We lend powered wheelchairs through a regional equipment pool, repair them in our own workshops and reissue them as riders change.
We want a standing power wheelchair: it drives with the rider seated, raises the rider upright, and drives on.

1. The first seat is for a child: at least 300 mm wide, for a chest up to 200 mm. Lower-leg length adjusts by at least 60 mm. Base and lift carry 140 kg, so that we can refit them for adults.
2. Powered rise to standing within 30 s, without the back dragging along the trunk. Powered tilt of at least 30 degrees.
3. At least 9 km/h seated. Short ramps of 10 degrees seated and 3 degrees standing. Kerbs of 80 mm.
4. 20 km per charge from two of our stock batteries: sealed, 12 V, 61 Ah, 260 x 135 x 230 mm, 18 kg each.
5. It passes an 800 mm doorway and turns round, seated, within a 1,400 mm circle.
6. No more than 185 kg with batteries, without rider.
7. It bears 700 N under each foot, 700 N on each armrest, 600 N forwards from the knees, and 300 N on the front of a clear tray.
8. Used in rain. It stops and holds when the control is released. It will be type-tested to EN 12184.
9. Our fitters change wear parts with hand tools. One person changes the batteries. Seat covers come off for washing.
10. 400 chairs a year, at a works cost of about 8,000 euro, with at most 90,000 euro of special tooling.
11. The maker is a general mobility-equipment firm with machining, presswork, sheet, tube, welding, coating, woodworking and sewing shops. Its suppliers cover castings, forgings, extrusions, plastics, composites, rubber, printing and electronics.

## Design

**Two stances on one base**

The brief pulls the wheelbase two ways. Seated, the chair must turn within 1,400 mm, which asks for drive wheels near the middle. Standing, the rider's weight moves well ahead of that middle, and something must carry it there.

I first size a fixed front-wheel drive. With its axle 353 mm ahead of the middle, the far end of a swung caster sweeps about 940 mm from the turning centre, a circle of 1.9 m. It loses. Centre wheels with rear casters sweep 484 + 47 + 89 = 620 mm, a circle of 1,240 mm, but leave nothing under a standing rider. So I use both axles and change over between them.

Each side has a drive lever, an 8 mm S355 plate hung on a 20 mm pivot and boxed by a folded channel as far as the gearbox. It carries a 356 mm centre wheel, a 226 mm front wheel and a small kerb wheel. A swing of 3.4 degrees lifts the centre wheel by 163 x sin 3.4 = 9.7 mm and lowers the front wheel by about 11 mm.

Separate actuators could swing the levers, but they cost money and could fail while the rider stands. I let the lifting lever pull two 5 mm ropes instead, so the front wheels come down with the rise. Each rope turns round a sheave on the bar that ties the levers, which halves its pull. The swing needs about 2 x 196 x 0.0593 = 23 mm of rope, and the lever draws about 30, which leaves 7 for stretch. I estimate 1.45 kN in each strand and 2.5 kN at the lever, where the rope breaks at 16 kN.

Seated, a spring on each side holds the lever on a rubber buffer: 850 N at 258 mm balances 850 x 258 / 163 = 1.3 kN at the centre wheel. Beyond that the lever yields and the front wheel comes down to share the load.

**Drive**

Each centre wheel has a 24 V, 350 W gearmotor at 25:1. 3,750 / 25 = 150 rpm on a 356 mm tyre gives 10.1 km/h. With my mass estimate, a 10-degree ramp asks 339 x 9.81 x sin 10 = 577 N, or 51 N m a motor before rolling resistance. The motor gives 20 N m continuously and 130 for 10 s. The continuous rating alone holds less than 4 degrees, so steep ramps run on short-time current, which the power module folds back as motor and cable warm up.

Chains drive the front and kerb wheels. The front ratio of 32:20 matches the smaller tyre, so ground speed hardly changes between stances. At 130 N m the chain pulls 130 / 0.0486 = 2.7 kN; an 06B chain breaks at about 8.9 kN. Axles clamped in slots set its tension.

The casters hang on a rocker that swings 8 degrees each way on rubber bushes, so both casters follow uneven ground. The rocker plate passes through the rear loops of the 40 x 2.5 mm frame tubes.

**Raising without dragging the back**

A seat and back on two plain hinges are cheaper, but the back then travels along the trunk as the rider rises. I use a linkage that turns the seat through about 85 degrees, keeps the back near its lean, and slides it along two 20 mm bars by about 100 mm. How well it follows a trunk is to be tested.

The links are 8 mm plates in layers 9 mm apart, from 122 to 175 mm off the centre plane, which keeps the mechanism inside the armrests. Forged links would be lighter, but every shape needs a die. Laser-cut plate needs none, so the tooling limit decides. Seats that must line up are reamed after welding. Most pivots run in dry flanged bushes on 12 mm pins, whose screws and clips need only hand tools.

The stand actuator gives 10 kN over 81 mm at 3.2 mm/s. I estimate that lifting 140 kg takes 10.2 kN, of which two gas springs give 1.2. The tilt actuator gives 5 kN over 175 mm; I estimate 4.7 kN, again with 1.2 from springs. Both are self-locking, so a rider whose power fails stays up or tilted. A way to lower the seat by hand isn't in the model yet and has to be worked out before release. The lowered seat lies on polyurethane buffers, so road shocks bypass the stand actuator.

The guide bars take the armrest loads: 700 N at each pad's front, 476 mm away, is 333 N m, or 424 MPa in each 20 mm bar. S355 would yield. I use quenched and tempered 42CrMo4 at about 750 MPa and keep welds off it: each bar stands in two reamed eyes and is pinned at its foot.

**Steel, sand and sheet**

The works cost keeps frame and links in welded, powder-coated steel. An aluminium frame would save mass, at a price I can't justify here.

Rims are A356, sand-cast with 2 degrees of draft and turned on their seats; dies for two rim shapes would eat much of the tooling money. Fenders and battery cover are vacuum-formed ABS, which asks for draft, generous radii and a trimmed edge. The hood over the seat's circuit board is injection-moulded, because it needs an even wall and a flat gasket land, and its mould is small.

**Supply and leads**

The batteries lie across a folded steel bay with drain holes. In series they feed the power module through an 80 A cut-out. Letting go of the joystick stops the motors and closes the spring-applied brakes. A seat board works both actuators, one at a time, and blocks standing while tilted. A switch under the lifting lever limits speed unless the seat is down. The joystick's lead hangs in a loop long enough for the tray to slide and fold and the armrest to rise.

**Putting together and taking apart**

The frame comes first, then the rocker, swung in through the tube loops. Levers, chains, guards and wheels follow, then tilt frame, support and linkage from the inside outward. Back, seat, tray, batteries and cover come last. With the seat raised, cover and strap come off. The rear battery lifts out by its handles; the front one slides back and follows.

**Check against the brief**

- Child's seat: met. The cushion is 342 mm wide for the 300 asked, and the back's hollow about 228 above its rounded corners for a chest of 200. Leg length adjusts by three steps of 25 mm, 75 for the 60 asked.
- 140 kg: to be tested. Such a rider also needs a wider seat than this one, with back and armrests to suit, which has still to be drawn.
- Rise in 30 s: 81 / 3.2 = 25 s at the actuator's rated speed; to be confirmed under load. Back following the trunk: to be tested.
- Tilt: met, 34.7 degrees from the pivot positions against 30.
- Speed: met, 10.1 km/h at rated motor speed against 9.
- Ramps: to be tested, for heat in motors and cut-out at 10 degrees and for stability standing at 3.
- 80 mm kerb: missed from rest. I estimate 125 N m of the motors' 130, too close to count on until the torque is measured, and the 178 mm casters climb less than 60 mm without a run-up. One caster meeting a kerb alone puts about 240 MPa into its stem. The casters must grow beyond 178 x 80 / 60 = 237 mm, to a size that a trial at the kerb has to settle; turned outward, both then span more than 762 + 59 = 821 mm, so swivel spacing, stems, rocker height, the rear frame with the power module's shelf, and turning circle have to be worked out again.
- 20 km: to be tested. The rated 1,464 Wh allows at most 73 Wh/km, since lead batteries give less at driving current. The bay is 262 x 273 mm inside for 260 x 270 mm of batteries; a trial with your stock in a coated bay has to confirm the fit.
- Doorway: met as drawn. The chair is 650 mm wide, and 762 of the 800 with both casters turned outward.
- Turning circle: met with a child, 1,240 mm of the 1,400. With 140 kg it is to be tested, since the front wheels may touch down and scrub.
- Mass: missed. My sum by assembly is about 199 kg, the price of steel plate and two drive axles. At least 14 kg must come out, plus whatever the larger casters and other additions weigh: lightly loaded plates have to be thinned or cut away, and what that can't save must come from aluminium parts, at a cost still to be worked out.
- Local loads: to be tested. Besides the guide bars, the tray's 16 mm rod sees up to 300 x 374 / 402 = 279 MPa of bending with the tray slid right out, if it carries the load alone.
- Rain, stopping and EN 12184: to be tested.
- Hand tools: to be tested, on the pressed-in bearings and bushes. One-person battery change: met while the batteries can still raise the seat; flat ones are first charged through the joystick. With batteries that no longer take a charge it is missed: a fused socket and a battery isolator, both reached with the seat down, must let a workshop supply run the stand actuator while the old batteries are cut off. Their places and leads have still to be worked out.
- Washable covers: met. The cushions lift off their tape. Sewn shut, their covers couldn't come off the foam, so each base has a zip, 420 mm long under the seat and 310 behind the back. The side pads' covers have elastic hems that stretch over the foam.
- Cost and tooling: not costed. Parts, labour and tools have to be priced against the 8,000 and 90,000 euro before release. Laser-cut plate, sand-cast rims, formed covers and rope-driven levers serve them.

I accept one more limit. There is no damped suspension, only solid tyres, springs, rubber and cushion.

A lap belt alone I don't accept: a child raised upright can pitch forward over it. So every chair leaves with a chest strap too, 25 mm wide. Its two halves are screwed into rivet nuts in the back shell's wings, above the side pads, and its pull on the wings is to be tested.

The model that follows has neither the larger casters, nor the lower mass, nor the workshop's socket and isolator, nor the lowering by hand. It can't be released before these changes are made and the changed chair has passed the tests named above.

design.py (build123d, millimetres) builds the pieces and their assembly, and ends with product, the parts list, where each made piece names the folder of its shop programs. Its other words: bodies: what moves as one, the first standing still; joins: how the copies of a body hold; joints: a tree, each at 0 in the pose drawn; stops: copies that meet at the end of a range; loops: pins that close a linkage; couples: gears, screws, belts and cables; followers: pushed along until they touch; rolls: how it runs on the floor; springs: their two ends; cables: drawn only; order: each copy with the way it comes from, and how far; show: about six seconds of the product at work; along: threaded on before the wire is fixed; carries: the load of its use; yearly: how many are made in a year; spec: the ratings, loads, sizes and flows of such a product; drives: what moves each axis; tools: tool points with their payload. Part 1 of 6:

FILE: design.py
"""Standing power wheelchair with a four-wheel-drive base, drawn fully raised. The front is -x, the user's left is -y."""

import math
from bisect import bisect
from functools import cache
from itertools import accumulate

from build123d import *


# ---- Axes: (x, z) seen from the left
CENTRE_AXLE, FRONT_AXLE, KERB_AXLE = Vector(0, 188), Vector(-353, 113), Vector(165, 138)  # for chains of 102 and 58 links
CHASSIS_PIVOT = Vector(-163, 309)
LASHING_EYE, LASHING_D = Vector(-146, 352), 22  # in the head of each drive lever, under a cap
TILT_PIVOT = Vector(272, 338)
KNEE, SHAFT, LINK_FOOT = Vector(-205, 473), Vector(-121, 545), Vector(-113, 407)
NOSE, TAIL = Vector(-136, 490), Vector(-72, 492)
SEAT_PIVOT, HIP, REAR_PIVOT = Vector(-190, 638), Vector(-146, 1070), Vector(-51, 970)
ROD_FOOT, ROD_HEAD = Vector(-75, 880), Vector(-92, 1098)
STAND_FOOT, STAND_HEAD = Vector(-215, 188), Vector(-85, 523)
TILT_FOOT, TILT_HEAD = Vector(-262, 76), Vector(-36, 343)  # the stroke and 175 apart
ROCKER_Z, SWIVEL_X, SWIVEL_Y, TRAIL = 196, 417, 245, 47
LEAN = 9  # of the support and the back
STAND_STROKE, TILT_STROKE = 81, 175
CHASSIS_SWING, ROCKER_SWING, ARM_FLIP, ARM_RISE, FOOT_FLIP, TRAY_FOLD, TRAY_SLIDE = 3.4, 8, 110, 140, 90, 110, 200

# ---- Layers: the inner face of each plate, from the centre plane
PLATE, GAP = 8, 1
LAYER = PLATE + GAP
ROD_Y, SUPPORT_Y, INNER_LINK_Y, OUTER_LINK_Y, FRONT_LEVER_Y, RAIL_Y = (122 + k * LAYER for k in range(6))
SUPPORT_FACE, SHIM = SUPPORT_Y + PLATE, 1
LIFT_Y, TILT_ARM_Y, LEVER_Y = 106, SUPPORT_FACE + SHIM, 207
PIN_D, PIN_THREAD, BUSH_D, SHAFT_D, SHAFT_BUSH_D, PLAY, GRIP = 12, 10, 14, 20, 23, 0.05, 0.016  # GRIP: of a seat on a bearing
# A pivot's shoulder spans the reamed plate that carries it, the bush's flange, the link, a thrust washer and 1 mm of float.
PIN_SHOULDER, SEAT_THREAD, THRUST, FLOAT, WELD_NUT = 20, 12, (22, 2), 0.5, (17, 8)
DEEP_PILOT = PIN_SHOULDER - LAYER - 2 * FLOAT  # where a rigid frame lies between two flanges, and needs no washers
CLEARANCE = {3: 3.4, 4: 4.5, 5: 5.5, 6: 6.6, 8: 9, 10: 11}
PITCH = {3: 0.5, 4: 0.7, 5: 0.8, 6: 1, 8: 1.25, 10: 1.5, 12: 1.75, 16: 2}

# ---- Rear frame
TUBE_D, TUBE_WALL, TUBE_BEND, TUBE_Y, TUBE_Z = 40, 2.5, 125, 171, 338
TUBE_FRONT_X, TUBE_REAR_X, TUBE_START_X, TUBE_TAIL_Y = -83, 290, 45, 37
SEAM_X, SEAM_GAP, SEAM_SLEEVE = 180, 1.5, (29, 80)  # where the two bends of a side tube meet
TUBE_LOW_Z = TUBE_Z - 2 * TUBE_BEND
TUBE_TAIL_Z = TUBE_Z - math.sqrt((2 * TUBE_BEND) ** 2 - (TUBE_Y - TUBE_TAIL_Y) ** 2)
BULKHEAD, FRONT_BULKHEAD_X, REAR_BULKHEAD_X, TILT_REST_Z = 6, -80, 243, 322
BAY_Y, BAY_Z, BAY_SHEET, BAY_WALL, BAY_WALL_X, BAY_WALL_Z, SILL_Z, RIB_Z = 134, 82, 3, 5, -35, 292, 125, 150
DRAIN_D, DRAIN_Y = 10, 100  # in the bay's floor
SHELF_Z, SHELF_SHEET, SHELF_Y, SHELF_END, SHELF_PORT, SHELF_PORT_D, MOTOR_CABLE_D = 252, 4, 122, 378, (334, 276), 18, 11
SPRING_X, SPRING_Y, SPRING_PIN_D, SPRING_NECK, SPRING_TOP_Z = 95, 176, 16, 11, 205
SPRING_LOW_Z = BAY_Z - SPRING_PIN_D / 2
BUFFER_X, BUFFER_PAD, BUFFER_HEIGHT = 10, 8, 15
COVER_Z, COVER_SLOPE, COVER_WALL = 299, 1.5, 2.5
COVER_ROWS = [(-10, 134, 47), (124, 134, 60), (274, 134, 80), (330, 131, 74), (373, 121, 61), (408, 103, 46), (434, 81, 33), (450, 54, 21), (456, 33, 13), (459, 15, 6)]  # x, half width, height
COVER_TAPE_AT, COVER_TAPE, COVER_TAB = (272, 301), (40, 14, 8.5), (296, 309)
CLIP_HOLE, CLIP_REACH, SHELF_CLIP = 4.8, 6.5, (364, 272)  # cable clips

# ---- Wheels and drive
WHEEL_Y, FRONT_WHEEL_Y = 287, 290
CENTRE_WHEEL = dict(tyre=178, width=76, seat=101.5, flange=117, bead=25, well=89, spoke=32, root=20, hub=31, nave=(-37, 24))  # 3.00-8
FRONT_WHEEL = dict(tyre=113, width=64, seat=50.8, flange=61.5, bead=20, well=41, spoke=13, root=26, hub=26, nave=(-20, 18))  # 2.80/2.50-4
SPOKES, RIM_FLANGE, RIM_RING, RIM_DRAFT = 5, 5, 3, 0.035
CASTER_R, CASTER_WIDTH, CASTER_HUB_R, KERB_WHEEL_R, KERB_RIM_R = 89, 44, 52, 49, 41  # 7 x 1 3/4 inch
CHAIN_PITCH, ROLLER_D, CHAIN_INSIDE, CHAIN_WIDTH, CHAIN_HEIGHT, SPROCKET = 9.525, 6.35, 5.72, 13.5, 8.2, 5  # ISO 606 06B
DRIVE_TEETH, FRONT_TEETH, KERB_TEETH = 32, 20, 10
KERB_CHAIN_Y, FRONT_CHAIN_Y, GUARD_Y, GUARD_SHEET = 223, 237.5, 245.5, 1.5
DRIVE_SHAFT_D, KEY, KEYWAY, KEY_TOP, HUB_Y, HUB_CIRCLE = 20, 6, 6.04, 12.8, 216, 26  # DIN 6885
KERB_CIRCLE, KERB_SCREWS, KERB_HUB_D, KERB_GROOVE = 14.5, 6, 18, (4, 3)  # groove: width, depth
FRONT_HUB_R, FRONT_FLANGE, FRONT_SPIGOT_D, FRONT_NAVE_LIP, FRONT_RIB = 25, (37, 6), 43, (15, 4), 12  # flange and lip: radius, thickness
GEARBOX_SCREWS = [(-48, -38), (-48, 45), (-40, 100), (42, 100)]
MOTOR_HEIGHT, MOTOR_INSET, MOTOR_D = 74, 30, 76
BEARING_6004, BEARING_6001, BEARING_CORNER = (20, 42, 12), (12, 28, 8), 0.6
SEAT_GAP = 0.2  # each spacer is faced so much longer than its hub's shoulders are apart, so no screw pulls through the balls
TIE_D, STUB_THREAD, STUB_HEX, FRONT_BEARING_Y, KERB_THREAD, AXLE_SLOT = 32, (16, 32), 32, 241, (12, 24), 6  # threads: size, length
CHASSIS_BOSS, PIVOT_BOSS, CHASSIS_BUSH = (30, 193), (32, 35.5), 12  # the frame's boss: diameter, outer face; the lever's: diameter, length
CHASSIS_PIN, CHASSIS_THREAD, CHASSIS_HEAD = 55, (16, 20), (30, 4.5)  # a 20 mm shoulder screw
CHANNEL, CHANNEL_SHEET, CHANNEL_SPAN = (60, 14), 3, (20, 150)  # from the pivot toward the gearbox
GUARD_SCREWS = [(-230, -36), (-75, 0), (-210, -98), (60, -72)]
GUARD_CORNERS, GUARD_DEPTH = [(112, 14), (8, 63), (-400, -35), (-396, -126), (112, -84)], 24
ROPE_D, SHEATH_D, ROPE_Y, ROPE_ARM, ROPE_STOP, STOP_PLATE = 5, 10, 60, (45.5, -6), (41, -82), 12  # the lowering cables
SHEAVE_R, SHEAVE_WIDTH, STAY_AT, STAY, ROPE_END_Z, FERRULE = 35, 14, (-286, 142), (10, 32), 71, (12, 17, 14)  # ferrule: thread, hexagon, head
STAY_AIM, BELL_R, ADJUSTER = 9, 40, 35  # the stay points at the sheaves
FENDER_Y, FENDER_FACE_Y, FENDER_WALL, FENDER_DRAFT, FENDER_ROUND = 242.1, 324, 2.5, 3, 22
CENTRE_ARCH, FRONT_ARCH, CENTRE_LIP, FRONT_LIP, TONGUE_R = 203, 128, 194, 121, 26
CHEEK, CHEEK_Y, CHEEK_SCREWS = 5, 237, [(-305, 14), (-165, 82), (-45, 142), (55, 140)]

# ---- Rocker and casters
ROCKER_X, ROCKER_HUB, ROCKER_PLATE, ROCKER_WIDTH = 320, (48, 40, 98), 12, 56  # hub: outside, bore, length
ROCKER_HUB_X, ROCKER_BUSH, ROCKER_CORE_D, ROCKER_STAY_X, ROCKER_BOLT_X = 261, 48, 24, 372, 384
BARREL_D, BARREL_Z, BARREL_HEIGHT, BARREL_SEATS = 50, 197, 54, (0, 36)
FORK_TOP_Z, FORK_LEG_Y = 192, 26

# ---- Actuators
EYE_WIDTH, LUG, LUG_Y, STUD_OFFSET, STUD_REACH, RAM_D = 30, 8, 15.5, 24, 13, 22
TILT_BEAM_AT, TILT_BEAM, SUPPORT_SCREWS = Vector(-38, 373), (40, 30), [Vector(-205, 370), Vector(-73, 370)]
REST_Y, REST_PAD, REST_HEIGHT = 121, 12, 20

# ---- Support: (u, v) from the knee pivot, v up along it
FRONT_U, FRONT_SHEET, PANEL, PANEL_SCREWS = -20, 5, 3, [(y, v) for y in (-105, 105) for v in (-274, -56)]
FOOT_HINGE, FOOT_TUBE, FOOT_TUBE_D = (-46, -307), (2, -305), 35
FOOT_ROW, FOOT_PITCH, FOOT_STEPS = (30, -305), 25, 3  # the footplates are set up to three holes higher
DECK, DECK_SHEET, DECK_U, DECK_Y, FLANGE_U, MAT = 16, 4, (-220, -18), (3, 168), -150, 3
KNEE_TUBE_D, KNEE_Y, KNEE_V, KNEE_BEND, KNEE_FRONT, KNEE_TOP, KNEE_TAIL = 22, 215, -7, 33, -222, 93, 93
SOCKET, SOCKET_U, KNOB_U, KNOB_STUD, KNEE_STEPS, KNEE_PAD_Y, KNEE_PAD_V = 35, (-30, 25), 0, 12, range(-20, 61, 20), 110, 74
SLEEVE_D, SLEEVE_U, KNEE_LINER_D, KNEE_LINERS, KEEPER, KEEPER_SCREWS = 28, 90, 24, (20, 80), 2, [(-12.5, -12.5), (12.5, 12.5)]
KNEE_SCREWS, KNEE_GRID = [(-20, -14), (20, -14)], (20, 15)  # the pads are set one hole each way in width and height
FRONT_LAMP, LAMP_STUD, SIDE_SCREW, SWITCH_SCREWS, SUPPORT_CLIPS = (-8, -189), 12, (-8, -152), [(34, -33), (56, -33)], [(52, -264), (66, -140)]
BOARD_AT, BOARD_SIZE, BOARD_HOLES = (72, -184), (78, 160), [(x, y) for x in (-35, 35) for y in (-76, 76)]
# The plugs stand in a row on the board, under the cable entry: the place along it, and the cable's diameter.
PLUG_X, PLUGS = -28, {"front right": (-62, 3), "bus": (-47, 7), "tilt": (-31, 5), "stand": (-19, 5), "front left": (-7, 3), "joystick": (12, 7), "rear left": (31, 3), "switch": (43, 3), "rear right": (55, 3)}
STANDOFF, HOOD_HEIGHT, HOOD_WALL, HOOD_FLANGE, GASKET, ENTRY = 10, 34, 2.5, 3, 2, (14, 136)
HOOD_HOLES, HOOD_FILLET = [(x, y) for x in (-20, 20) for y in (-92, 92)], HOOD_WALL / 2

# ---- Seat: (s, n) from its front pivot, s along it
RAIL_TOP, SEAT_SHEET, SEAT_DECK, SEAT_S = 20, 4, 24, (-48, 408)
SEAT_SCREWS, GUARD_BOLTS, BELT_ANCHOR, LEVER_AT, REFLECTOR_AT = [(40, 8), (310, 8)], [(126, 9), (212, 9)], (385, 8), (166, 9), (250, -38)
BAR_SCREWS, BELT_ANGLE, BELT_PLATE = [(88, 9), (254, 9)], 62, 4
CABLE_PORT, PORT_D, RAIL_HOLE = (300, -15), 18, 8.5  # the port passes the joystick lead's M12 plug
GUARD_BAR, GUARD_PLATE, GUARD_WINDOW = 25, 4, (225, 270, 118, 9)
SEAT_Y = RAIL_Y + PLATE + SEAT_SHEET
CLOTH, MESH, TAPE, TAPE_WIDTH, CUSHION_Y, NOSE_SEAM = 1, 2, 3, 50, 171, 40  # the covers' fabrics

# ---- Back: (u, v) from the hip, v up along it
GUIDE_U, GUIDE_Y, GUIDE_D, GUIDE_V = 22, 147, 20, (-45, 312)
EYE, EYE_R, EYE_V, EYE_TENON = 12, 15, (-39, 24), (24, 6)  # two eyes hold each guide bar; tenon: width, length
GUIDE_BORE = GUIDE_D + 0.03
POST_D, POST_WALL, POST_V, LINER = 28, 2.5, (32, 270), 100
CROSS_AT, CROSS_D, ARM_PIVOT, ARM_STOP, ARM_PLATE_Y = (52, 76), 28, (-83, 53), (-35, 60), 225
ARM_CLAMP, PINCH_Y, EAR_CLAMP = 12, 23, 20
SHELL_SHEET, EAR, EAR_CAP, EAR_SCREWS, TRIM = 3, 4, 2, [(-15, 90), (-15, 260)], 1
LATERAL_AT, LATERAL_PAD, LATERAL_SHEET, LATERAL_WIDTH, LATERAL_SCREWS = (-144, 156), 18, 5, 70, [(96, -20), (96, 20)]
SHELL_U, SHELL_Y = 2, GUIDE_Y + POST_D / 2
CLAMP, CLAMP_V, CLAMP_SCREWS, STEM, STEM_U = (60, 50, 70), 305, [(17, 12), (-17, 12), (17, 58), (-17, 58)], 15, 45
# The stem is drawn 65 out of its clamp and the slide 135 up the stem, so the pad's centre is set from 520 to 720 above the seated cushion.
STEM_V, HEAD_TUBE, HEAD_SLIDE_V, HEAD_KNOB_V, HEAD_NUT, HEAD_AT = (265, 560), (20, 2), (380, 572), 400, (10, 5), (-30, 520)
ARM_Y, ARM_TOP, PAD_SHEET, PAD_U, PAD_Y, TRAY_V, TRAY_SHEET = ARM_PLATE_Y + LAYER, 66, 4, (-456, -128), (188, 252), 104, 8
PAD_SCREWS, PAD_INSERT, ARM_SCREW_U, ARM_HOLE = (-410, -379, -206), 3, -118, (-138, 40)
TRAY_AXIS, TRAY_GUIDE, TRAY_BRACKET, TRAY_DOG, CROSS_PIN, TRAY_SCREWS = (254.5, 53.5), (25, 30, 100), 15, 12, 4, (252, 224, 196)
TRAY_ROD_D, TRAY_FRAME, FRAME_U, FRAME_Y, FRAME_BAR = 16, 10, (-482, -285), 174, 26  # the frame lies under the tray, between the arm pads
LATCH_U, LATCH_THREAD, LATCH_PIN, LATCH_DEPTH, LATCH_STROKE = -381, 10, 5, 4, 5  # an index plunger inside the left arm bar
TRAY_BORE, LATCH_HOLE = TRAY_ROD_D + 0.25, LATCH_PIN + 0.2
TRAY_U, TRAY_Y, RIM_INSET, RIM_SHEET, RIM_HEIGHT, RIM_RETURN = (-630, -84), 262, 14, 4, 28, 40
STICK_AT, POD_U, POD_Y, POD_SCREWS = (-326, 109), (-455, -295), 38, [(u, y) for u in (-385, -305) for y in (-46, 46)]
REAR_LAMP, TRAY_CLIP, POD_FLANGE, POD_SOCKET = (84, -96), (-441, 161), 4, (-425, 95)


# ---- Sketches and features that many pieces share
def polar(radius, angle, centre=(0, 0)):
    return Vector(*centre) + Vector(radius * math.cos(math.radians(angle)), radius * math.sin(math.radians(angle)))


def heading(way):
    return math.degrees(math.atan2(way.Y, way.X))


def xy(point):
    return tuple(point)[:2]


def ring(radius, count, start=90):
    return [xy(polar(radius, start + k * 360 / count)) for k in range(count)]


def closed(corners):
    """A face from corners that are each a point or the three points of an arc, joined by lines."""
    edges = []
    for this, following in zip(corners, corners[1:] + corners[:1]):
        if (this[-1] - following[0]).length < 1e-3:
            following[0] = this[-1]
        else:
            edges.append(Edge.make_line(this[-1], following[0]))
    face = Face(Wire(edges + [Edge.make_three_point_arc(*c) for c in corners if len(c) == 3]))
    return face if face.normal_at().Z > 0 else -face


def outline(*corners):
    """A polygon through (x, y) or (x, y, radius)."""
    points, rounded = [Vector(c[0], c[1]) for c in corners], []
    for k, (corner, point) in enumerate(zip(corners, points)):
        if len(corner) < 3:
            rounded.append([point])
            continue
        back, on = (points[k - 1] - point).normalized(), (points[(k + 1) % len(points)] - point).normalized()
        half = math.acos(back.dot(on)) / 2
        leg = corner[2] / math.tan(half)
        rounded.append([point + back * leg, point + (back + on).normalized() * corner[2] * (1 / math.sin(half) - 1), point + on * leg])
    return closed(rounded)


def wrap(*circles):
    """The outline of a taut line, anticlockwise round circles (x, y, radius): 0 is a corner, a negative radius a hollow."""
    normals, rounded = [], []
    for a, b in zip(circles, circles[1:] + circles[:1]):
        way = Vector(b[0] - a[0], b[1] - a[1])
        normals.append(heading(way) - math.degrees(math.acos(max(-1, min(1, round((a[2] - b[2]) / way.length, 12))))))
    for k, (x, y, r) in enumerate(circles):
        turn = (normals[k] - normals[k - 1]) % 360 - 360 * (r < 0)
        rounded.append([polar(r, normals[k - 1] + turn * share, (x, y)) for share in ((0, 0.5, 1) if r else (0,))])
    return closed(rounded)


def oblong(x0, x1, y0, y1, radius=0):
    return outline(*[(x, y, radius) if radius else (x, y) for x, y in ((x0, y0), (x1, y0), (x1, y1), (x0, y1))])


def disc(d):
    return Face(Wire.make_circle(d / 2))


def folded(sheet, radius, *path):
    """The section of bent sheet whose right-hand face follows the path."""
    points = [Vector(*p) for p in path]
    ways = [(b - a).normalized() for a, b in zip(points, points[1:])]
    right, left = [], []
    for point, before, after in zip(points, ways[:1] + ways, ways + ways[-1:]):
        turn, across = before.cross(after).Z, Vector(-before.Y - after.Y, before.X + after.X) / (1 + before.dot(after))
        radii = [(), ()] if abs(turn) < 1e-9 else [(radius + sheet,), (radius,)][:: 1 if turn > 0 else -1]
        right.append((*xy(point), *radii[0]))
        left.append((*xy(point + across * sheet), *radii[1]))
    return outline(*right, *left[::-1])


def plate(face, thickness, *holes, windows=()):
    """An outline extruded from z = 0, with windows and through holes (diameter, places)."""
    with BuildPart() as part:
        with BuildSketch():
            add(face)
            for window in windows:
                add(window, mode=Mode.SUBTRACT)
            for d, places in holes:
                with Locations(*[xy(p) for p in places]):
                    Circle(d / 2, mode=Mode.SUBTRACT)
        extrude(amount=thickness)
    return part.part


def prism(face, plane, start, end):
    """An outline drawn in a plane and extruded along that plane's normal."""
    return Solid.extrude(plane.offset(start) * face, plane.z_dir * (end - start))


def bore(d, at, way, depth, point=False):
    """A drilled hole, to subtract; point: it is blind and ends in the drill's cone."""
    tip = [(0, depth + d / 2 / math.tan(math.radians(59)))] if point else [(0, depth)]
    return Plane(at, z_dir=way) * Solid.revolve(Plane.XZ * outline((0, 0), (d / 2, 0), (d / 2, depth), *tip), 360, Axis.Z)


def tapped(d, at, way, depth):
    """A blind tapped hole, to subtract: the thread, and the tap drill three pitches deeper."""
    return bore(d, at, way, depth) + bore(round(d - PITCH[d], 1), at, way, depth + 3 * PITCH[d], point=True)


def countersunk(d, at, way, depth):
    """A through hole for an ISO 10642 screw, to subtract."""
    r, head = CLEARANCE[d] / 2, 1.12 * d
    return Plane(at, z_dir=way) * Solid.revolve(Plane.XZ * outline((0, 0), (head, 0), (r, head - r), (r, depth), (0, depth)), 360, Axis.Z)


def pin_seat(at, way, pilot):
    """The blind seat of a pivot pin, to subtract: a bore for its shoulder, and the thread under it."""
    return tapped(PIN_THREAD, at, way, pilot + SEAT_THREAD) + bore(PIN_D, at, way, pilot)


def turned(*profile, cuts=()):
    """A profile of (radius, z) revolved about z, less further cuts."""
    with BuildPart() as part:
        with BuildSketch(Plane.XZ):
            add(outline(*profile))
        revolve(axis=Axis.Z)
        for cut in cuts:
            add(cut, mode=Mode.SUBTRACT)
    return part.part


def sleeve(d, inside, length, edge=0.5, cuts=()):
    """A turned bush with broken edges; inside 0 makes it a solid boss."""
    r, hole = d / 2, inside / 2
    return turned((hole, 0), (r - edge, 0), (r, edge), (r, length - edge), (r - edge, length), (hole, length), cuts=cuts)


def stock(section, length, wall=0, cuts=()):
    """A sawn length of bar or tube along z."""
    with BuildPart() as part:
        with BuildSketch():
            add(section)
            if wall:
                offset(amount=-wall, mode=Mode.SUBTRACT)
        extrude(amount=length)
        for cut in cuts:
            add(cut, mode=Mode.SUBTRACT)
    return part.part


def end_tapped(d, length, thread, depth):
    return stock(disc(d), length, cuts=[tapped(thread, (0, 0, 0), (0, 0, 1), depth), tapped(thread, (0, 0, length), (0, 0, -1), depth)])


def bent(section, start, way, toward, steps, cuts=()):
    """Bar or tube bent as on the machine: steps are ("FEED", mm), ("TURN", degrees) and ("BEND", degrees, radius)."""
    at, way, toward, path = Vector(start), Vector(way), Vector(toward), []
    first = Plane(at, x_dir=toward, z_dir=way)
    for word, amount, *radius in steps:
        if word == "FEED":
            path.append(Edge.make_line(at, at := at + way * amount))
        elif word == "TURN":
            toward = toward.rotate(Axis((0, 0, 0), way), amount)
        else:
            centre, axis = at + toward * radius[0], Axis((0, 0, 0), way.cross(toward))
            points = [centre + (at - centre).rotate(axis, amount * share) for share in (0, 0.5, 1)]
            path.append(Edge.make_three_point_arc(*points))
            at, way, toward = points[-1], way.rotate(axis, amount), toward.rotate(axis, amount)
    with BuildPart() as part:
        sweep(first * section, Wire(path))
        for cut in cuts:
            add(cut, mode=Mode.SUBTRACT)
    return part.part


def annulus(d, wall):
    return Face(Wire.make_circle(d / 2), [Wire.make_circle(d / 2 - wall)])


def pad(face, height, edge, cuts=()):
    """A moulded pad: flat back on z = 0, drafted sides, rounded front."""
    with BuildPart() as part:
        extrude(face, height, taper=2)
        fillet(part.faces().sort_by(Axis.Z)[-1].edges(), edge)
        for cut in cuts:
            add(cut, mode=Mode.SUBTRACT)
    return part.part


def joined(*solids, cuts=()):
    """Features united in one piece, less further cuts."""
    with BuildPart() as part:
        for solid in solids:
            add(solid)
        for cut in cuts:
            add(cut, mode=Mode.SUBTRACT)
    return part.part


def mirrored(piece, plane=Plane.XY):
    with BuildPart() as part:
        add(piece.mirror(plane))
    return part.part


# ---- Places. In a side frame x and y lie in the side view, and z points to the user's left.
PLACES = {}  # "Piece" or "Piece: use" -> its copies, those on the left first
FLIP = Rot(180, 0, 0)


def frame(origin, angle=0):
    return Rot(90, 0, 0) * Pos(origin) * Rot(0, 0, angle)


def within(base, point):
    """A point of the side view in the coordinates of a side frame."""
    return xy((base.inverse() * frame(point)).position)


def both(base, y, thickness):
    """Places for a plate on each side."""
    return [base * Pos(0, 0, y), base * Pos(0, 0, -y - thickness)]


def outward(base, y, points=((0, 0),), turn=Pos()):
    """Places on each side whose z points away from the centre plane."""
    return [base * Pos(*xy(p), side * y) * flip * turn for side, flip in ((1, Pos()), (-1, FLIP)) for p in points]


def inward(base, y, points=((0, 0),)):
    return outward(base, y, points, FLIP)


def pair(base, x, y, lateral, turn=Pos()):
    """Places on each side that face the same way."""
    return [base * Pos(x, y, side * lateral) * turn for side in (1, -1)]


Z_REAR, Z_FRONT, Z_UP, Z_DOWN = Rot(0, 90, 0), Rot(0, -90, 0), Rot(-90, 0, 0), Rot(90, 0, 0)  # within a side frame
SIDE, DRIVE, TILT = frame(Vector(0, 0)), frame(CENTRE_AXLE), frame(TILT_PIVOT)
SUPPORT, BACK = frame(KNEE, -LEAN), frame(HIP, -LEAN)
LIFT, SEAT = frame(KNEE, heading(SHAFT - KNEE)), frame(SEAT_PIVOT, heading(HIP - SEAT_PIVOT))
LONG_LEVER, FRONT_LEVER = frame(SHAFT, heading(REAR_PIVOT - SHAFT)), frame(SHAFT, heading(SEAT_PIVOT - SHAFT))
ACROSS = Plane.YZ.location  # a plate across the chair: its x along y, its y up, its z to the rear
FRONT, KERB = within(DRIVE, FRONT_AXLE), within(DRIVE, KERB_AXLE)


# ---- Standard parts
SCREW_HEADS = {"ISO7380": {3: (5.7, 1.65), 4: (7.6, 2.2), 5: (9.5, 2.75), 6: (10.5, 3.3), 8: (14, 4.4), 10: (17.5, 5.5)}, "ISO4762": {3: (5.5, 3), 6: (10, 6), 8: (13, 8), 16: (24, 16)}}


def hexagon(across):
    return outline(*ring(across / math.sqrt(3), 6, 0))


def socket(across, top, depth):
    return prism(hexagon(across), Plane.XY, top - depth, top + 1)


@cache
def make_screw(standard, d, length):
    r, shank = d / 2, [(0, -length), (d / 2 - 0.4, -length), (d / 2, 0.4 - length)]
    if standard == "ISO10642":
        return turned(*shank, (r, -0.62 * d), (1.12 * d, 0), (0, 0), cuts=[socket(0.62 * d, 0, 0.4 * d)])
    if standard == "ISO4026":
        return turned(*shank, (r, 0), (0, 0), cuts=[socket(r, 0, 2)])
    if standard == "ISO4017":
        return joined(turned(*shank, (r, 0), (0, 0)), prism(hexagon(13), Plane.XY, 0, 5.3))
    across, height = SCREW_HEADS[standard][d]
    crown = [(across / 2, 0.15 * height), (0.4 * across, 0.62 * height), (0.21 * across, height)] if standard == "ISO7380" else [(across / 2, 0.9 * height), (0.45 * across, height)]
    return turned(*shank, (r, 0), (across / 2, 0), *crown, (0, height), cuts=[socket((0.55 if standard == "ISO7380" else 0.8) * d, height, 0.55 * height)])


@cache
def make_washer(inside, d, thickness):
    return plate(disc(d), thickness, (inside, [(0, 0)]))


@cache
def make_nut(d, across, height):
    return plate(hexagon(across), height, (d, [(0, 0)]))


@cache
def make_lock_nut():
    return joined(make_nut(5, 8, 4.7), turned((2.5, 4.7), (3.75, 4.7), (3.2, 6.2), (2.5, 6.2)))


@cache
def make_bearing_ring(size, outer):
    inside, d, width = size
    split, r, corner = inside + 0.32 * (d - inside), inside / 2, BEARING_CORNER * (size == BEARING_6004)
    if outer or not corner:
        return make_washer(split + 0.6, d, width) if outer else make_washer(inside, split, width)
    return turned((r + corner, 0), (split / 2, 0), (split / 2, width), (r + corner, width), (r, width - corner), (r, corner))


@cache
def make_bush(inside, d, length=PLATE):
    """Flanged dry bush, ISO 3547; the flange lies under z = 0."""
    return turned((inside / 2, -0.9), (d / 2 + 3, -0.9), (d / 2 + 3, 0), (d / 2, 0), (d / 2, length), (inside / 2, length))


@cache
def make_shoulder_screw(d, shoulder, thread, head):
    """Low-head shoulder screw: the shoulder stands on z = 0. Thread and head are each (diameter, length)."""
    r, core, rim, top = (d - PLAY) / 2, thread[0] / 2, head[0] / 2, shoulder + head[1]
    return turned((0, -thread[1]), (core, -thread[1]), (core, 0), (r, 0), (r, shoulder), (rim, shoulder), (rim, top - 0.6), (rim - 0.6, top), (0, top), cuts=[socket(d / 2, top, d / 3)])


@cache
def make_weld_nut(d, across, height):
    half = across / 2
    return plate(oblong(-half, half, -half, half, 0.3 * d), height, (d, [(0, 0)]))


def clevis_pin(grip):
    """A headed pin with a groove for a DIN 6799 clip; the head lies under z = 0."""
    r = (PIN_D - PLAY) / 2
    return turned((0, -2.5), (8, -2.5), (8.5, -2), (8.5, 0), (r, 0), *clip_end(grip))


def clip_end(z):
    r = (PIN_D - PLAY) / 2
    return [(r, z), (4.5, z), (4.5, z + 1.3), (r, z + 1.3), (r, z + 2.7), (r - 0.5, z + 3.2), (0, z + 3.2)]


@cache
def make_clip():
    return plate(disc(18.5), 1.1, (9, [(0, 0)]), windows=[outline((3.3, -3), (10, -8), (10, 8), (3.3, 3))])


@cache
def make_grommet():
    r, hole = SHELF_PORT_D / 2, MOTOR_CABLE_D / 2 + 0.5
    return turned((hole, -2), (r + 3, -2), (r + 3, 0), (r, 0), (r, SHELF_SHEET), (r + 1, SHELF_SHEET), (r, SHELF_SHEET + 2), (hole, SHELF_SHEET + 2))


@cache
def make_cable_bush():
    r, hole = PORT_D / 2, PLUGS["joystick"][1] / 2 + 0.25
    return turned((hole, -1), (r + 2, -1), (r + 2, 0), (r, 0), (r, PLATE), (hole, PLATE))


@cache
def make_cable_clip():
    """A cable tie on a fir-tree foot; the foot lies under z = 0, and the cable runs along x."""
    loop = prism(annulus(11, 1.5), Plane.YZ.shift_origin((0, 0, CLIP_REACH)), -2.5, 2.5)
    barbs = [corner for z in (-7, -5, -3) for corner in ((1.7, z), (CLIP_HOLE / 2 + 0.15, z + 1), (CLIP_HOLE / 2 + 0.15, z + 1.5), (1.7, z + 1.5))]
    return joined(turned((0, -7), *barbs, (1.7, 0), (5, 0), (5, 1.5), (0, 1.5)), loop)


@cache
def make_knob():
    """Ball knob with an M6 stud; its tip is on z = 0."""
    z = KNOB_STUD
    return turned((0, 0), (3, 0), (3, z), (6, z), (7, z + 3), (13, z + 6, 8), (13, z + 22, 9), (0, z + 23))


def pivot(use, at, y, way=outward, boss=False, pilot=PLATE):
    """A bush in the plate at layer y, and a pin through it into the next layer in (or out): into a boss, or through a plate into a welded nut."""
    sense = 1 if way is outward else -1
    beyond = lambda distance: way(at, y + PLATE * (sense < 0) + sense * distance)
    PLACES[f"Pivot bush: {use}"], PLACES[f"Pivot pin: {use}"] = beyond(0), beyond(-GAP - pilot - FLOAT * (pilot > PLATE))
    if pilot == PLATE:
        PLACES[f"Thrust washer: {use}"] = beyond(PLATE + FLOAT)
    if not boss:
        PLACES[f"Weld nut: {use}"] = beyond(-LAYER - WELD_NUT[1])


# ---- Rear frame
SIDE_TUBE_TWIST = math.degrees(math.asin((TUBE_Y - TUBE_TAIL_Y) / (2 * TUBE_BEND)))
BOSS_D, TILT_BOSS_Y = 22, TILT_ARM_Y + LAYER + FLOAT
TILT_HOLE, CHASSIS_HOLE = (BOSS_D + 0.25, TILT_PIVOT), (CHASSIS_BOSS[0] + 0.25, CHASSIS_PIVOT)
CHASSIS_PILOT = CHASSIS_PIN - PIVOT_BOSS[1] - 2 * (GAP + FLOAT)  # the tied levers have 1.2 of end play, between the bosses as between the heads


def side_tube_path():
    """From the rear end of its lower run to the seam."""
    steps = [("FEED", TUBE_START_X - TUBE_FRONT_X), ("BEND", 180, TUBE_BEND), ("FEED", SEAM_X - SEAM_GAP / 2 - TUBE_FRONT_X)]
    return (TUBE_START_X, 0, TUBE_LOW_Z - TUBE_Z), (-1, 0, 0), (0, 0, 1), steps


def tail_tube_path(hand):
    """From the seam to the rear bulkhead; hand is 1 on the left, -1 on the right."""
    start = SEAM_X + SEAM_GAP / 2
    steps = [("FEED", TUBE_REAR_X - start), ("BEND", 180, TUBE_BEND), ("FEED", TUBE_REAR_X - REAR_BULKHEAD_X - BULKHEAD)]
    return (start, 0, 0), (1, 0, 0), (0, *xy(polar(1, hand * SIDE_TUBE_TWIST - 90))), steps


def boss_hole(d, at):
    return bore(d, (at.X, -TUBE_D, at.Y - TUBE_Z), (0, 1, 0), 2 * TUBE_D)


@cache
def make_side_tube():
    return bent(annulus(TUBE_D, TUBE_WALL), *side_tube_path(), cuts=[boss_hole(*CHASSIS_HOLE)])


@cache
def make_tail_tube(hand):
    return bent(annulus(TUBE_D, TUBE_WALL), *tail_tube_path(hand), cuts=[boss_hole(*TILT_HOLE)])


@cache
def make_seam_sleeve():
    """It lines up the two tubes, and backs their butt weld."""
    return sleeve(TUBE_D - 2 * TUBE_WALL - 0.2, *SEAM_SLEEVE, edge=1)


def rim_height(x):
    """Just under the battery cover's rim, which stands on the bay's walls."""
    return COVER_Z - 0.1 - x * math.tan(math.radians(COVER_SLOPE))


@cache
def make_bay_tray():
    """Rain and spray drain from the three pockets ahead of the bay wall, and from the gap between the batteries."""
    start, end = FRONT_BULKHEAD_X + BULKHEAD, REAR_BULKHEAD_X
    drains = [((start + BAY_WALL_X) / 2, y) for y in (-DRAIN_Y, 0, DRAIN_Y)] + [(sum(BATTERY_X) / 2, y) for y in (-DRAIN_Y, DRAIN_Y)]
    with BuildPart() as tray:
        add(prism(folded(BAY_SHEET, 3, (-BAY_Y, 240), (-BAY_Y, 0), (BAY_Y, 0), (BAY_Y, 240)), Plane.YZ, start, end))
        add(prism(outline((start, 0), (end, 0), (end, rim_height(end) - BAY_Z), (start, rim_height(start) - BAY_Z)), Plane.XZ, -BAY_Y, BAY_Y), mode=Mode.INTERSECT)
        add([bore(DRAIN_D, (*p, 0), (0, 0, 1), BAY_SHEET) for p in drains], mode=Mode.SUBTRACT)
    return tray.part


STRAP_SCREW_Z, STRAP_SHEET, STRAP_WIDTH, BATTERY, BATTERY_X = 314, 3, 30, (135, 260, 215), (39, 175)


def strap_ear():
    """It rises from a wall of the bay, so that the strap's screw is reached above the batteries."""
    half = [(STRAP_WIDTH / 2, BAY_WALL_Z), (STRAP_WIDTH / 2, STRAP_SCREW_Z + 9, 6)]
    return [*half, *[(-c[0], *c[1:]) for c in half[::-1]]]


@cache
def make_bay_wall():
    y, floor = BAY_Y - BAY_SHEET, BAY_Z + BAY_SHEET
    return plate(outline((4 - y, floor), (y - 4, floor), (y, floor + 4), (y, BAY_WALL_Z), *strap_ear(), (-y, BAY_WALL_Z), (-y, floor + 4)), BAY_WALL, (5, [(0, STRAP_SCREW_Z)]))


@cache
def make_bay_rib():
    """It takes the moment of a tilt foot lug from the front bulkhead into the bay wall."""
    return plate(oblong(FRONT_BULKHEAD_X + BULKHEAD, BAY_WALL_X, BAY_Z + BAY_SHEET, RIB_Z), LUG)


@cache
def make_front_bulkhead():
    half = [(TUBE_Y, 60, 4), (TUBE_Y, TUBE_Z), (TILT_BOSS_Y, TUBE_Z), (TILT_BOSS_Y, TILT_REST_Z), (112, TILT_REST_Z, 6), (112, SILL_Z, 30), (46, SILL_Z, 10), (32, RIB_Z + 4, 6)]
    notches = [(side * TUBE_Y, z) for side in (-1, 1) for z in (TUBE_LOW_Z, TUBE_Z)]
    return plate(outline(*half, *[(-c[0], *c[1:]) for c in half[::-1]]), BULKHEAD, (TUBE_D + 0.2, notches), (CLEARANCE[8], [(side * ROPE_Y, ROPE_END_Z) for side in (-1, 1)]))


@cache
def make_ferrule(length):
    """A hollow screw whose head, under z = 0, takes the end of a sheath. Its lined bore opens in a bell mouth, so the rope meets no edge within 12 degrees."""
    (thread, across, head), r = FERRULE, ROPE_D / 2 + 0.75
    bell = turned((0, -head), (r, -head), (r, length - 4.5, BELL_R), (r + 1, length), (0, length))
    return joined(stock(disc(thread), length), prism(hexagon(across), Plane.XY, -head, 0), cuts=[bell, bore(SHEATH_D + 0.4, (0, 0, -head), (0, 0, 1), head - 4)])


@cache
def make_sheath_stay():
    """It lies across the noses of the tilt foot lugs. The sheaths' ferrules screw into its tapped holes."""
    half = STAY[1] / 2
    return plate(oblong(-ROPE_Y - half, ROPE_Y + half, -half, half, 8), STAY[0], (FERRULE[0], [(side * ROPE_Y, 0) for side in (-1, 1)]))


ROPE_STUD, ROPE_SWAGE = (-14, 24), 45


@cache
def make_rope_nipple():
    """The swaged stud at a rope's dead end; z runs forward from the front bulkhead."""
    start, end = ROPE_STUD[0] - BULKHEAD, ROPE_STUD[1]
    return turned((0, start), (4, start), (4, end), (4.5, end), (4.5, end + ROPE_SWAGE), (ROPE_D / 2 + 0.1, end + ROPE_SWAGE), (ROPE_D / 2 + 0.1, end + 3), (0, end + 3))


@cache
def make_rear_bulkhead():
    vents = [(side * TUBE_TAIL_Y, TUBE_TAIL_Z) for side in (-1, 1)]
    face = outline((-BAY_Y, BAY_Z, 3), (BAY_Y, BAY_Z, 3), (BAY_Y, BAY_WALL_Z, 3), *strap_ear(), (-BAY_Y, BAY_WALL_Z, 3))
    return plate(face, BULKHEAD, (5, [(0, STRAP_SCREW_Z)]), (8, vents), (ROCKER_CORE_D + 0.2, [(0, ROCKER_Z)]))


MODULE_X, MODULE_SCREWS, CUTOUT_X, CUTOUT_SCREWS = 300, [(x, y) for x in (275, 325) for y in (-76, 76)], 362, (-27, 27)


@cache
def make_shelf():
    """A channel under the cover's tail, for the power module; a tab on each wall rises inside the cover, and a motor's cable drops into a notch."""
    start, (x, z), half = REAR_BULKHEAD_X + BULKHEAD, SHELF_PORT, MOTOR_CABLE_D / 2 + 0.5
    top, (tab_end, tab_top) = lambda x: (x, rim_height(x) - SHELF_Z - 0.5), COVER_TAB
    with BuildPart() as shelf:
        add(prism(folded(SHELF_SHEET, SHELF_SHEET, (-SHELF_Y, 70), (-SHELF_Y, 0), (SHELF_Y, 0), (SHELF_Y, 70)), Plane.YZ, start, SHELF_END))
        add(prism(outline((start, 0), (SHELF_END, 0), top(SHELF_END), top(tab_end), (tab_end, tab_top - SHELF_Z, 3), (start, tab_top - SHELF_Z, 3)), Plane.XZ, -SHELF_Y, SHELF_Y), mode=Mode.INTERSECT)
        add([bore(4, (*p, 0), (0, 0, 1), SHELF_SHEET) for p in MODULE_SCREWS + [(CUTOUT_X, y) for y in CUTOUT_SCREWS]], mode=Mode.SUBTRACT)
        add(bore(SHELF_PORT_D, (x, -SHELF_Y, z - SHELF_Z), (0, 1, 0), 2 * SHELF_Y), mode=Mode.SUBTRACT)
        add(prism(oblong(x - half, x + half, z - SHELF_Z, 70), Plane.XZ, -SHELF_Y, SHELF_Y), mode=Mode.SUBTRACT)
        add(bore(CLIP_HOLE, (SHELF_CLIP[0], 0, SHELF_CLIP[1] - SHELF_Z), (0, 1, 0), SHELF_Y), mode=Mode.SUBTRACT)
    return shelf.part


@cache
def make_cover_tape():
    length, height, thickness = COVER_TAPE
    return plate(oblong(-length / 2, length / 2, -height / 2, height / 2, 2), thickness)


@cache
def make_tilt_boss():
    return sleeve(BOSS_D, 0, TUBE_Y + TUBE_D / 2 - TILT_BOSS_Y, cuts=[pin_seat((0, 0, 0), (0, 0, 1), DEEP_PILOT)])


@cache
def make_chassis_boss(allowance=0):
    """It passes through the side tube. The seat for the pin's shoulder is bored after welding."""
    r, length, seat, thread = CHASSIS_BOSS[0] / 2, CHASSIS_BOSS[1] - TUBE_Y + TUBE_D / 2, SHAFT_D / 2 - allowance, CHASSIS_THREAD[0] / 2
    return turned((seat, 0), (r - 0.5, 0), (r, 0.5), (r, length - 0.5), (r - 0.5, length), (thread, length), (thread, CHASSIS_PILOT), (seat, CHASSIS_PILOT))


@cache
def make_rocker_boss():
    spigot, end = ROCKER_CORE_D / 2, ROCKER_HUB_X - 1 - REAR_BULKHEAD_X - BULKHEAD
    return turned((8, -BULKHEAD), (spigot, -BULKHEAD), (spigot, 0), (20, 0), (20, end - 0.5), (19.5, end), (8, end))


@cache
def make_rocker_stay():
    """It lies in the V of the side tubes' tails and carries the rear end of the rocker's bolt."""
    slope = math.radians(SIDE_TUBE_TWIST)
    flank = lambda z: (TUBE_TAIL_Y + (z - TUBE_TAIL_Z) * math.tan(slope) - TUBE_D / 2 / math.cos(slope), z)
    half = [(*flank(150), 4), (*flank(184), 8), (22, ROCKER_Z + 22, 8)]
    return plate(outline(*half, *[(-c[0], *c[1:]) for c in half[::-1]]), PLATE, (ROCKER_CORE_D + 0.2, [(0, ROCKER_Z)]))


@cache
def make_buffer_pad():
    return plate(oblong(-20, 20, BAY_Y - TUBE_Y, 16, 2), BUFFER_PAD, (8, [(0, 0)]))


@cache
def make_buffer(height):
    return turned((0, 0.5 - BUFFER_PAD), (4, 0.5 - BUFFER_PAD), (4, 0), (15, 0), (15, height, 3), (0, height))


def spring_seat(z):
    """The groove for a spring's eye, rising along z."""
    return [(SPRING_PIN_D / 2, z - 3), (SPRING_NECK / 2, z - 3), (SPRING_NECK / 2, z + 3), (SPRING_PIN_D / 2, z + 3)]


@cache
def make_spring_rod():
    r, end = SPRING_PIN_D / 2, SPRING_Y + 8
    return turned((0, -end), (r - 1, -end), (r, 1 - end), *spring_seat(-SPRING_Y), *spring_seat(SPRING_Y), (r, end - 1), (r - 1, end), (0, end))


@cache
def make_spring_pin():
    r, end = SPRING_PIN_D / 2, LEVER_Y - SPRING_Y + 8
    return turned((0, -PLATE), (5, -PLATE), (5, 0), (r, 0), *spring_seat(LEVER_Y - SPRING_Y), (r, end - 1), (r - 1, end), (0, end))


@cache
def make_return_spring():
    """Tension spring, 8 active coils of 6 mm wire and 26 N/mm: 850 N seated, 1245 N standing. Eye plugs are screwed into its ends, and lie in the grooves of their pins."""
    length, hole = SPRING_TOP_Z - SPRING_LOW_Z, SPRING_PIN_D + 1
    shift = (hole - SPRING_NECK) / 2
    coils = Solid.revolve(outline((10, 0), (22, 0), (22, 17), (length - 22, 17), (length - 22, 0), (length - 10, 0), (length - 10, 23), (10, 23)), 360, Axis.X)
    eye = Pos(0, 0, -2.75) * plate(wrap((shift, 0, 14), (12, -14, 0), (12, 14, 0)), 5.5, (hole, [(shift, 0)]))
    return joined(coils, eye, Pos(length, 0) * Rot(0, 0, 180) * eye)


def stud_hole(pin, toward):
    """The ball stud of a gas spring, on the line of its actuator."""
    return pin + (toward - pin).normalized() * STUD_OFFSET


def lug(base, pin, toward, *circles, holes=()):
    """One cheek of an actuator's clevis; its outline goes on from the pin and the ball stud round the circles."""
    eye, stud = within(base, pin), within(base, stud_hole(pin, toward))
    return plate(wrap(*[{"pin": (*eye, 15), "stud": (*stud, 11)}.get(c, c) for c in circles]), LUG, (PIN_D, [eye]), (8, [stud]), *holes)


STAY_LINE = SIDE * Pos(*STAY_AT) * Rot(0, 0, -STAY_AIM)


@cache
def make_tilt_foot_lug():
    """It passes under the actuator's gearbox, and its nose carries the sheath stay."""
    rear, low, waist = FRONT_BULKHEAD_X, TILT_FOOT.Y - 15, TILT_FOOT.Y + 18
    top, heel = (polar(reach, 90 - STAY_AIM, STAY_AT) for reach in (10, -STAY[1] / 2))
    face = outline(xy(top), xy(heel), (heel.X, 90, 20), (heel.X + 16, low, 14), (rear, low), (rear, RIB_Z), (rear - 10, RIB_Z, 6), (-140, waist, 30), (-228, waist, 10), (top.X + 8, top.Y, 3))
    return plate(face, LUG, (PIN_D, [TILT_FOOT]), (8, [stud_hole(TILT_FOOT, TILT_HEAD)]))


COVER = Pos(0, 0, COVER_Z) * Rot(0, COVER_SLOPE, 0)


def cover_section(x, half, height, below, full):
    """A full, rounded arch across the cover, with 3 degrees of draft at its feet."""
    turns = [k * math.pi / 400 for k in range(401)]
    rise = [abs(math.sin(t)) ** (2 / full) if 0 < k < 400 else 0 for k, t in enumerate(turns)]
    fine = [Vector(x, (half - 0.05 * height * r) * math.copysign(abs(math.cos(t)) ** (2 / full), math.cos(t)), (height + below) * r - below) for t, r in zip(turns, rise)]
    run = [0, *accumulate((b - a).length for a, b in zip(fine, fine[1:]))]
    spots = [(bisect(run, s := run[-1] * k / 16) - 1, s) for k in range(1, 16)]
    points = [fine[0], *(fine[i] + (fine[i + 1] - fine[i]) * ((s - run[i]) / (run[i + 1] - run[i])) for i, s in spots), fine[-1]]
    ways = [Vector(0, -0.05, way).normalized() * (run[-1] / 16) for way in (1, -1)]
    return Wire([Edge.make_spline(points, ways, parameters=list(range(17)), scale=False), Edge.make_line(fine[-1], fine[0])])


def cover_rows(wall, count=30):
    """Rows at even steps on a smooth curve through the named ones, set in by the wall."""
    curve = Edge.make_spline([(COVER_ROWS[0][0] - 10, *COVER_ROWS[0][1:]), *COVER_ROWS[1:]])
    rows = []
    for k in range(count):
        (x, half, height), (along, wide, high) = curve.position_at(k / (count - 1)), curve.tangent_at(k / (count - 1))
        top, flank = math.atan2(high, along), math.atan2(wide, along)
        shift = wall * math.sin(top)
        rows.append((x + shift, min(half, COVER_ROWS[0][1]) - wall / math.cos(flank) + shift * math.tan(flank), height - wall * math.cos(top)))
    return rows

@cache
def cover_body(wall):
    """The cover's outside, or with a wall its inside."""
    return Solid.make_loft([cover_section(*row, 6 + wall / 2, 3.5 + wall / 35) for row in cover_rows(wall)])


@cache
def make_battery_cover():
    with BuildPart() as cover:
        add(cover_body(0))
        add(cover_body(COVER_WALL), mode=Mode.SUBTRACT)
        add(prism(oblong(COVER_ROWS[0][0], 500, -200, 200), Plane.XY, 0, 150), mode=Mode.INTERSECT)
    return cover.part


BUFFER_Z = TUBE_LOW_Z + TUBE_D / 2
PLACES.update({
    "Rear bulkhead": [Pos(REAR_BULKHEAD_X, 0, 0) * ACROSS],
    "Bay tray": [Pos(0, 0, BAY_Z)],
    "Bay wall": [Pos(BAY_WALL_X, 0, 0) * ACROSS],
    "Front bulkhead": [Pos(FRONT_BULKHEAD_X, 0, 0) * ACROSS],
    "Side tube": [Pos(0, side * TUBE_Y, TUBE_Z) for side in (-1, 1)],
    "Seam sleeve": [Pos(SEAM_X - SEAM_SLEEVE[1] / 2, side * TUBE_Y, TUBE_Z) * Z_REAR for side in (-1, 1)],
    "Tail tube left": [Pos(0, -TUBE_Y, TUBE_Z)],
    "Tail tube right": [Pos(0, TUBE_Y, TUBE_Z)],
    "Side tube plug": [Pos(TUBE_START_X, side * TUBE_Y, TUBE_LOW_Z) * Z_REAR for side in (-1, 1)],
    "Shelf": [Pos(0, 0, SHELF_Z)],
    "Bay rib": both(SIDE, LUG_Y, LUG),
    "Rocker stay": [Pos(ROCKER_STAY_X, 0, 0) * ACROSS],
    "Tilt boss": outward(TILT, TILT_BOSS_Y),
    "Chassis boss": inward(frame(CHASSIS_PIVOT), CHASSIS_BOSS[1]),
    "Rocker boss": [Pos(REAR_BULKHEAD_X + BULKHEAD, 0, ROCKER_Z) * Z_REAR],
    "Buffer pad": [Pos(BUFFER_X, side * TUBE_Y, BUFFER_Z) * Rot(0, 0, 90 - 90 * side) for side in (-1, 1)],
    "Buffer": [Pos(BUFFER_X, side * TUBE_Y, BUFFER_Z + BUFFER_PAD) for side in (-1, 1)],
    "Spring rod": [frame(Vector(SPRING_X, SPRING_LOW_Z))],
    "Return spring": pair(frame(Vector(SPRING_X, SPRING_LOW_Z), 90), 0, 0, SPRING_Y),
    "Tilt foot lug": both(SIDE, LUG_Y, LUG),
    "Sheath stay": [STAY_LINE * Z_FRONT],
    "Battery cover": [COVER],
    "Cover tape": outward(SIDE, SHELF_Y, [COVER_TAPE_AT]),
    "Cable clip: shelf": [SIDE * Pos(*SHELF_CLIP, SHELF_SHEET - SHELF_Y)],
    "Grommet": outward(SIDE, SHELF_Y - SHELF_SHEET, [SHELF_PORT]),
    "Sheath stop": pair(STAY_LINE, 0, 0, ROPE_Y, Z_FRONT),
    "Rope nipple": pair(SIDE, FRONT_BULKHEAD_X, ROPE_END_Z, ROPE_Y, Z_FRONT),
    "Nut M8: rope front": pair(SIDE, FRONT_BULKHEAD_X, ROPE_END_Z, ROPE_Y, Z_FRONT),
    "Nut M8: rope rear": pair(SIDE, FRONT_BULKHEAD_X + BULKHEAD, ROPE_END_Z, ROPE_Y, Z_REAR),
})

# ---- Rocker and casters
ROCKER_ARC = (SWIVEL_Y**2 + (SWIVEL_X - ROCKER_X) ** 2) / (2 * (SWIVEL_X - ROCKER_X))  # it swings into the frame along this arc
ROCKER_PLATE_Z = ROCKER_Z + ROCKER_HUB[0] / 2
STEM_FOOT, STEM_SPIGOT_D, ABUTMENT_D, CASTER_AXLE_D = BARREL_Z - FORK_TOP_Z, 20, 26, 16  # abutment: of what bears on a 6004's inner ring
CASTER_SEATS = (-CASTER_WIDTH / 2 + 4, 4)


@cache
def make_rocker():
    ends = [(SWIVEL_X - ROCKER_X, side * SWIVEL_Y) for side in (-1, 1)]
    with BuildSketch() as face:
        SlotArc(Edge.make_three_point_arc(ends[0], (0, 0), ends[1]), ROCKER_WIDTH)
        with Locations(*ends):
            Circle(BARREL_D / 2 + 5)
    return plate(face.sketch, ROCKER_PLATE, (BARREL_D + 0.3, ends))


@cache
def make_rocker_hub():
    d, inside, length = ROCKER_HUB
    return sleeve(d, inside - 0.06, length, edge=2)


@cache
def make_rubber_bush(outer):
    return make_washer(ROCKER_CORE_D + 0.2, ROCKER_HUB[1], ROCKER_BUSH) if outer else make_washer(16.2, ROCKER_CORE_D, ROCKER_BUSH + 2)


@cache
def make_rocker_sleeve():
    """It slides in the stay, so the bolt clamps the cores of both bushes against the boss."""
    return sleeve(ROCKER_CORE_D, 16.2, ROCKER_BOLT_X - ROCKER_HUB_X - ROCKER_HUB[2] - 1)


@cache
def make_barrel(allowance=0):
    """Both seats are bored after it is welded into the rocker. Stalled at a kerb, the lower bearing takes 3.5 kN of its 5."""
    r, bore_r, width, upper = BARREL_D / 2, (BEARING_6004[1] - GRIP) / 2, BEARING_6004[2], BARREL_SEATS[1] - SEAT_GAP
    seat, mouth, land = bore_r - allowance, bore_r + 0.5, bore_r - 2
    return turned((mouth, 0), (r - 1, 0), (r, 1), (r, BARREL_HEIGHT - 1), (r - 1, BARREL_HEIGHT), (mouth, BARREL_HEIGHT), (seat, BARREL_HEIGHT - mouth + seat), (seat, upper), (land, upper), (land, width), (seat, width), (seat, mouth - seat))


@cache
def make_barrel_cap():
    plug = BEARING_6004[1] / 2
    return turned((plug - 2, -5), (plug + 0.03, -5), (plug + 0.03, 0), (BARREL_D / 2, 0), (BARREL_D / 2, 3, 2.5), (0, 4), (0, 2), (plug - 2, 2))


@cache
def make_tube_plug(d, wall):
    """A plug for a tube's open end; its head stands on z = 0."""
    r = d / 2 - wall + 0.03
    return turned((r - 2, -10), (r - 0.5, -10), (r, -9), (r, 0), (d / 2, 0), (d / 2, 3, 2), (0, 3), (0, 1), (r - 2, 1))


def stub_axle(spigot, collar, shoulder, bearing, end, *root):
    """A welded stub: spigot in an 8 mm plate under z = 0, collar up to the shoulder, bearing seat to the end, tapped M8; root: the radius at the shoulder."""
    r = bearing[0] / 2
    return turned((0, -PLATE), (spigot / 2, -PLATE), (spigot / 2, 0), (collar / 2, 0), (collar / 2, shoulder), (r, shoulder, *root), (r, end - 0.8), (r - 0.5, end - 0.3), (0, end - 0.3), cuts=[tapped(8, (0, 0, end - 0.3), (0, 0, -1), 16)])


@cache
def make_swivel_stem():
    """A stall at a kerb bends it with 120 MPa, or 240 if one caster meets it alone."""
    return stub_axle(STEM_SPIGOT_D, ABUTMENT_D, STEM_FOOT, BEARING_6004, STEM_FOOT + BARREL_SEATS[1] + BEARING_6004[2], BEARING_CORNER)


@cache
def make_caster_axle():
    return stub_axle(12, CASTER_AXLE_D, FORK_LEG_Y + CASTER_SEATS[0], BEARING_6001, FORK_LEG_Y + CASTER_SEATS[1] + BEARING_6001[2])


@cache
def make_fork_left():
    """One-sided fork; the origin is on the swivel axis, on top of the crown."""
    drop, outside = FORK_TOP_Z - CASTER_R, FORK_LEG_Y + PLATE
    with BuildPart() as fork:
        add(prism(folded(PLATE, 15, (outside, -32), (outside, 0), (0, 0)), Plane.YZ, -24, 24))
        add(prism(disc(48), Plane.XY, -PLATE, 0) & prism(oblong(-24, 24, -24, 0), Plane.XY, -PLATE, 0))
        add(prism(wrap((-TRAIL, -drop, 18), (24, -52, 0), (24, -32, 0), (-24, -32, 0)), Plane.XZ, -outside, -FORK_LEG_Y))
        add([bore(STEM_SPIGOT_D + 0.25, (0, 0, 0), (0, 0, -1), PLATE), bore(12.2, (-TRAIL, FORK_LEG_Y, -drop), (0, 1, 0), PLATE)], mode=Mode.SUBTRACT)
    return fork.part


@cache
def make_fork_right():
    return mirrored(make_fork_left(), Plane.XZ)
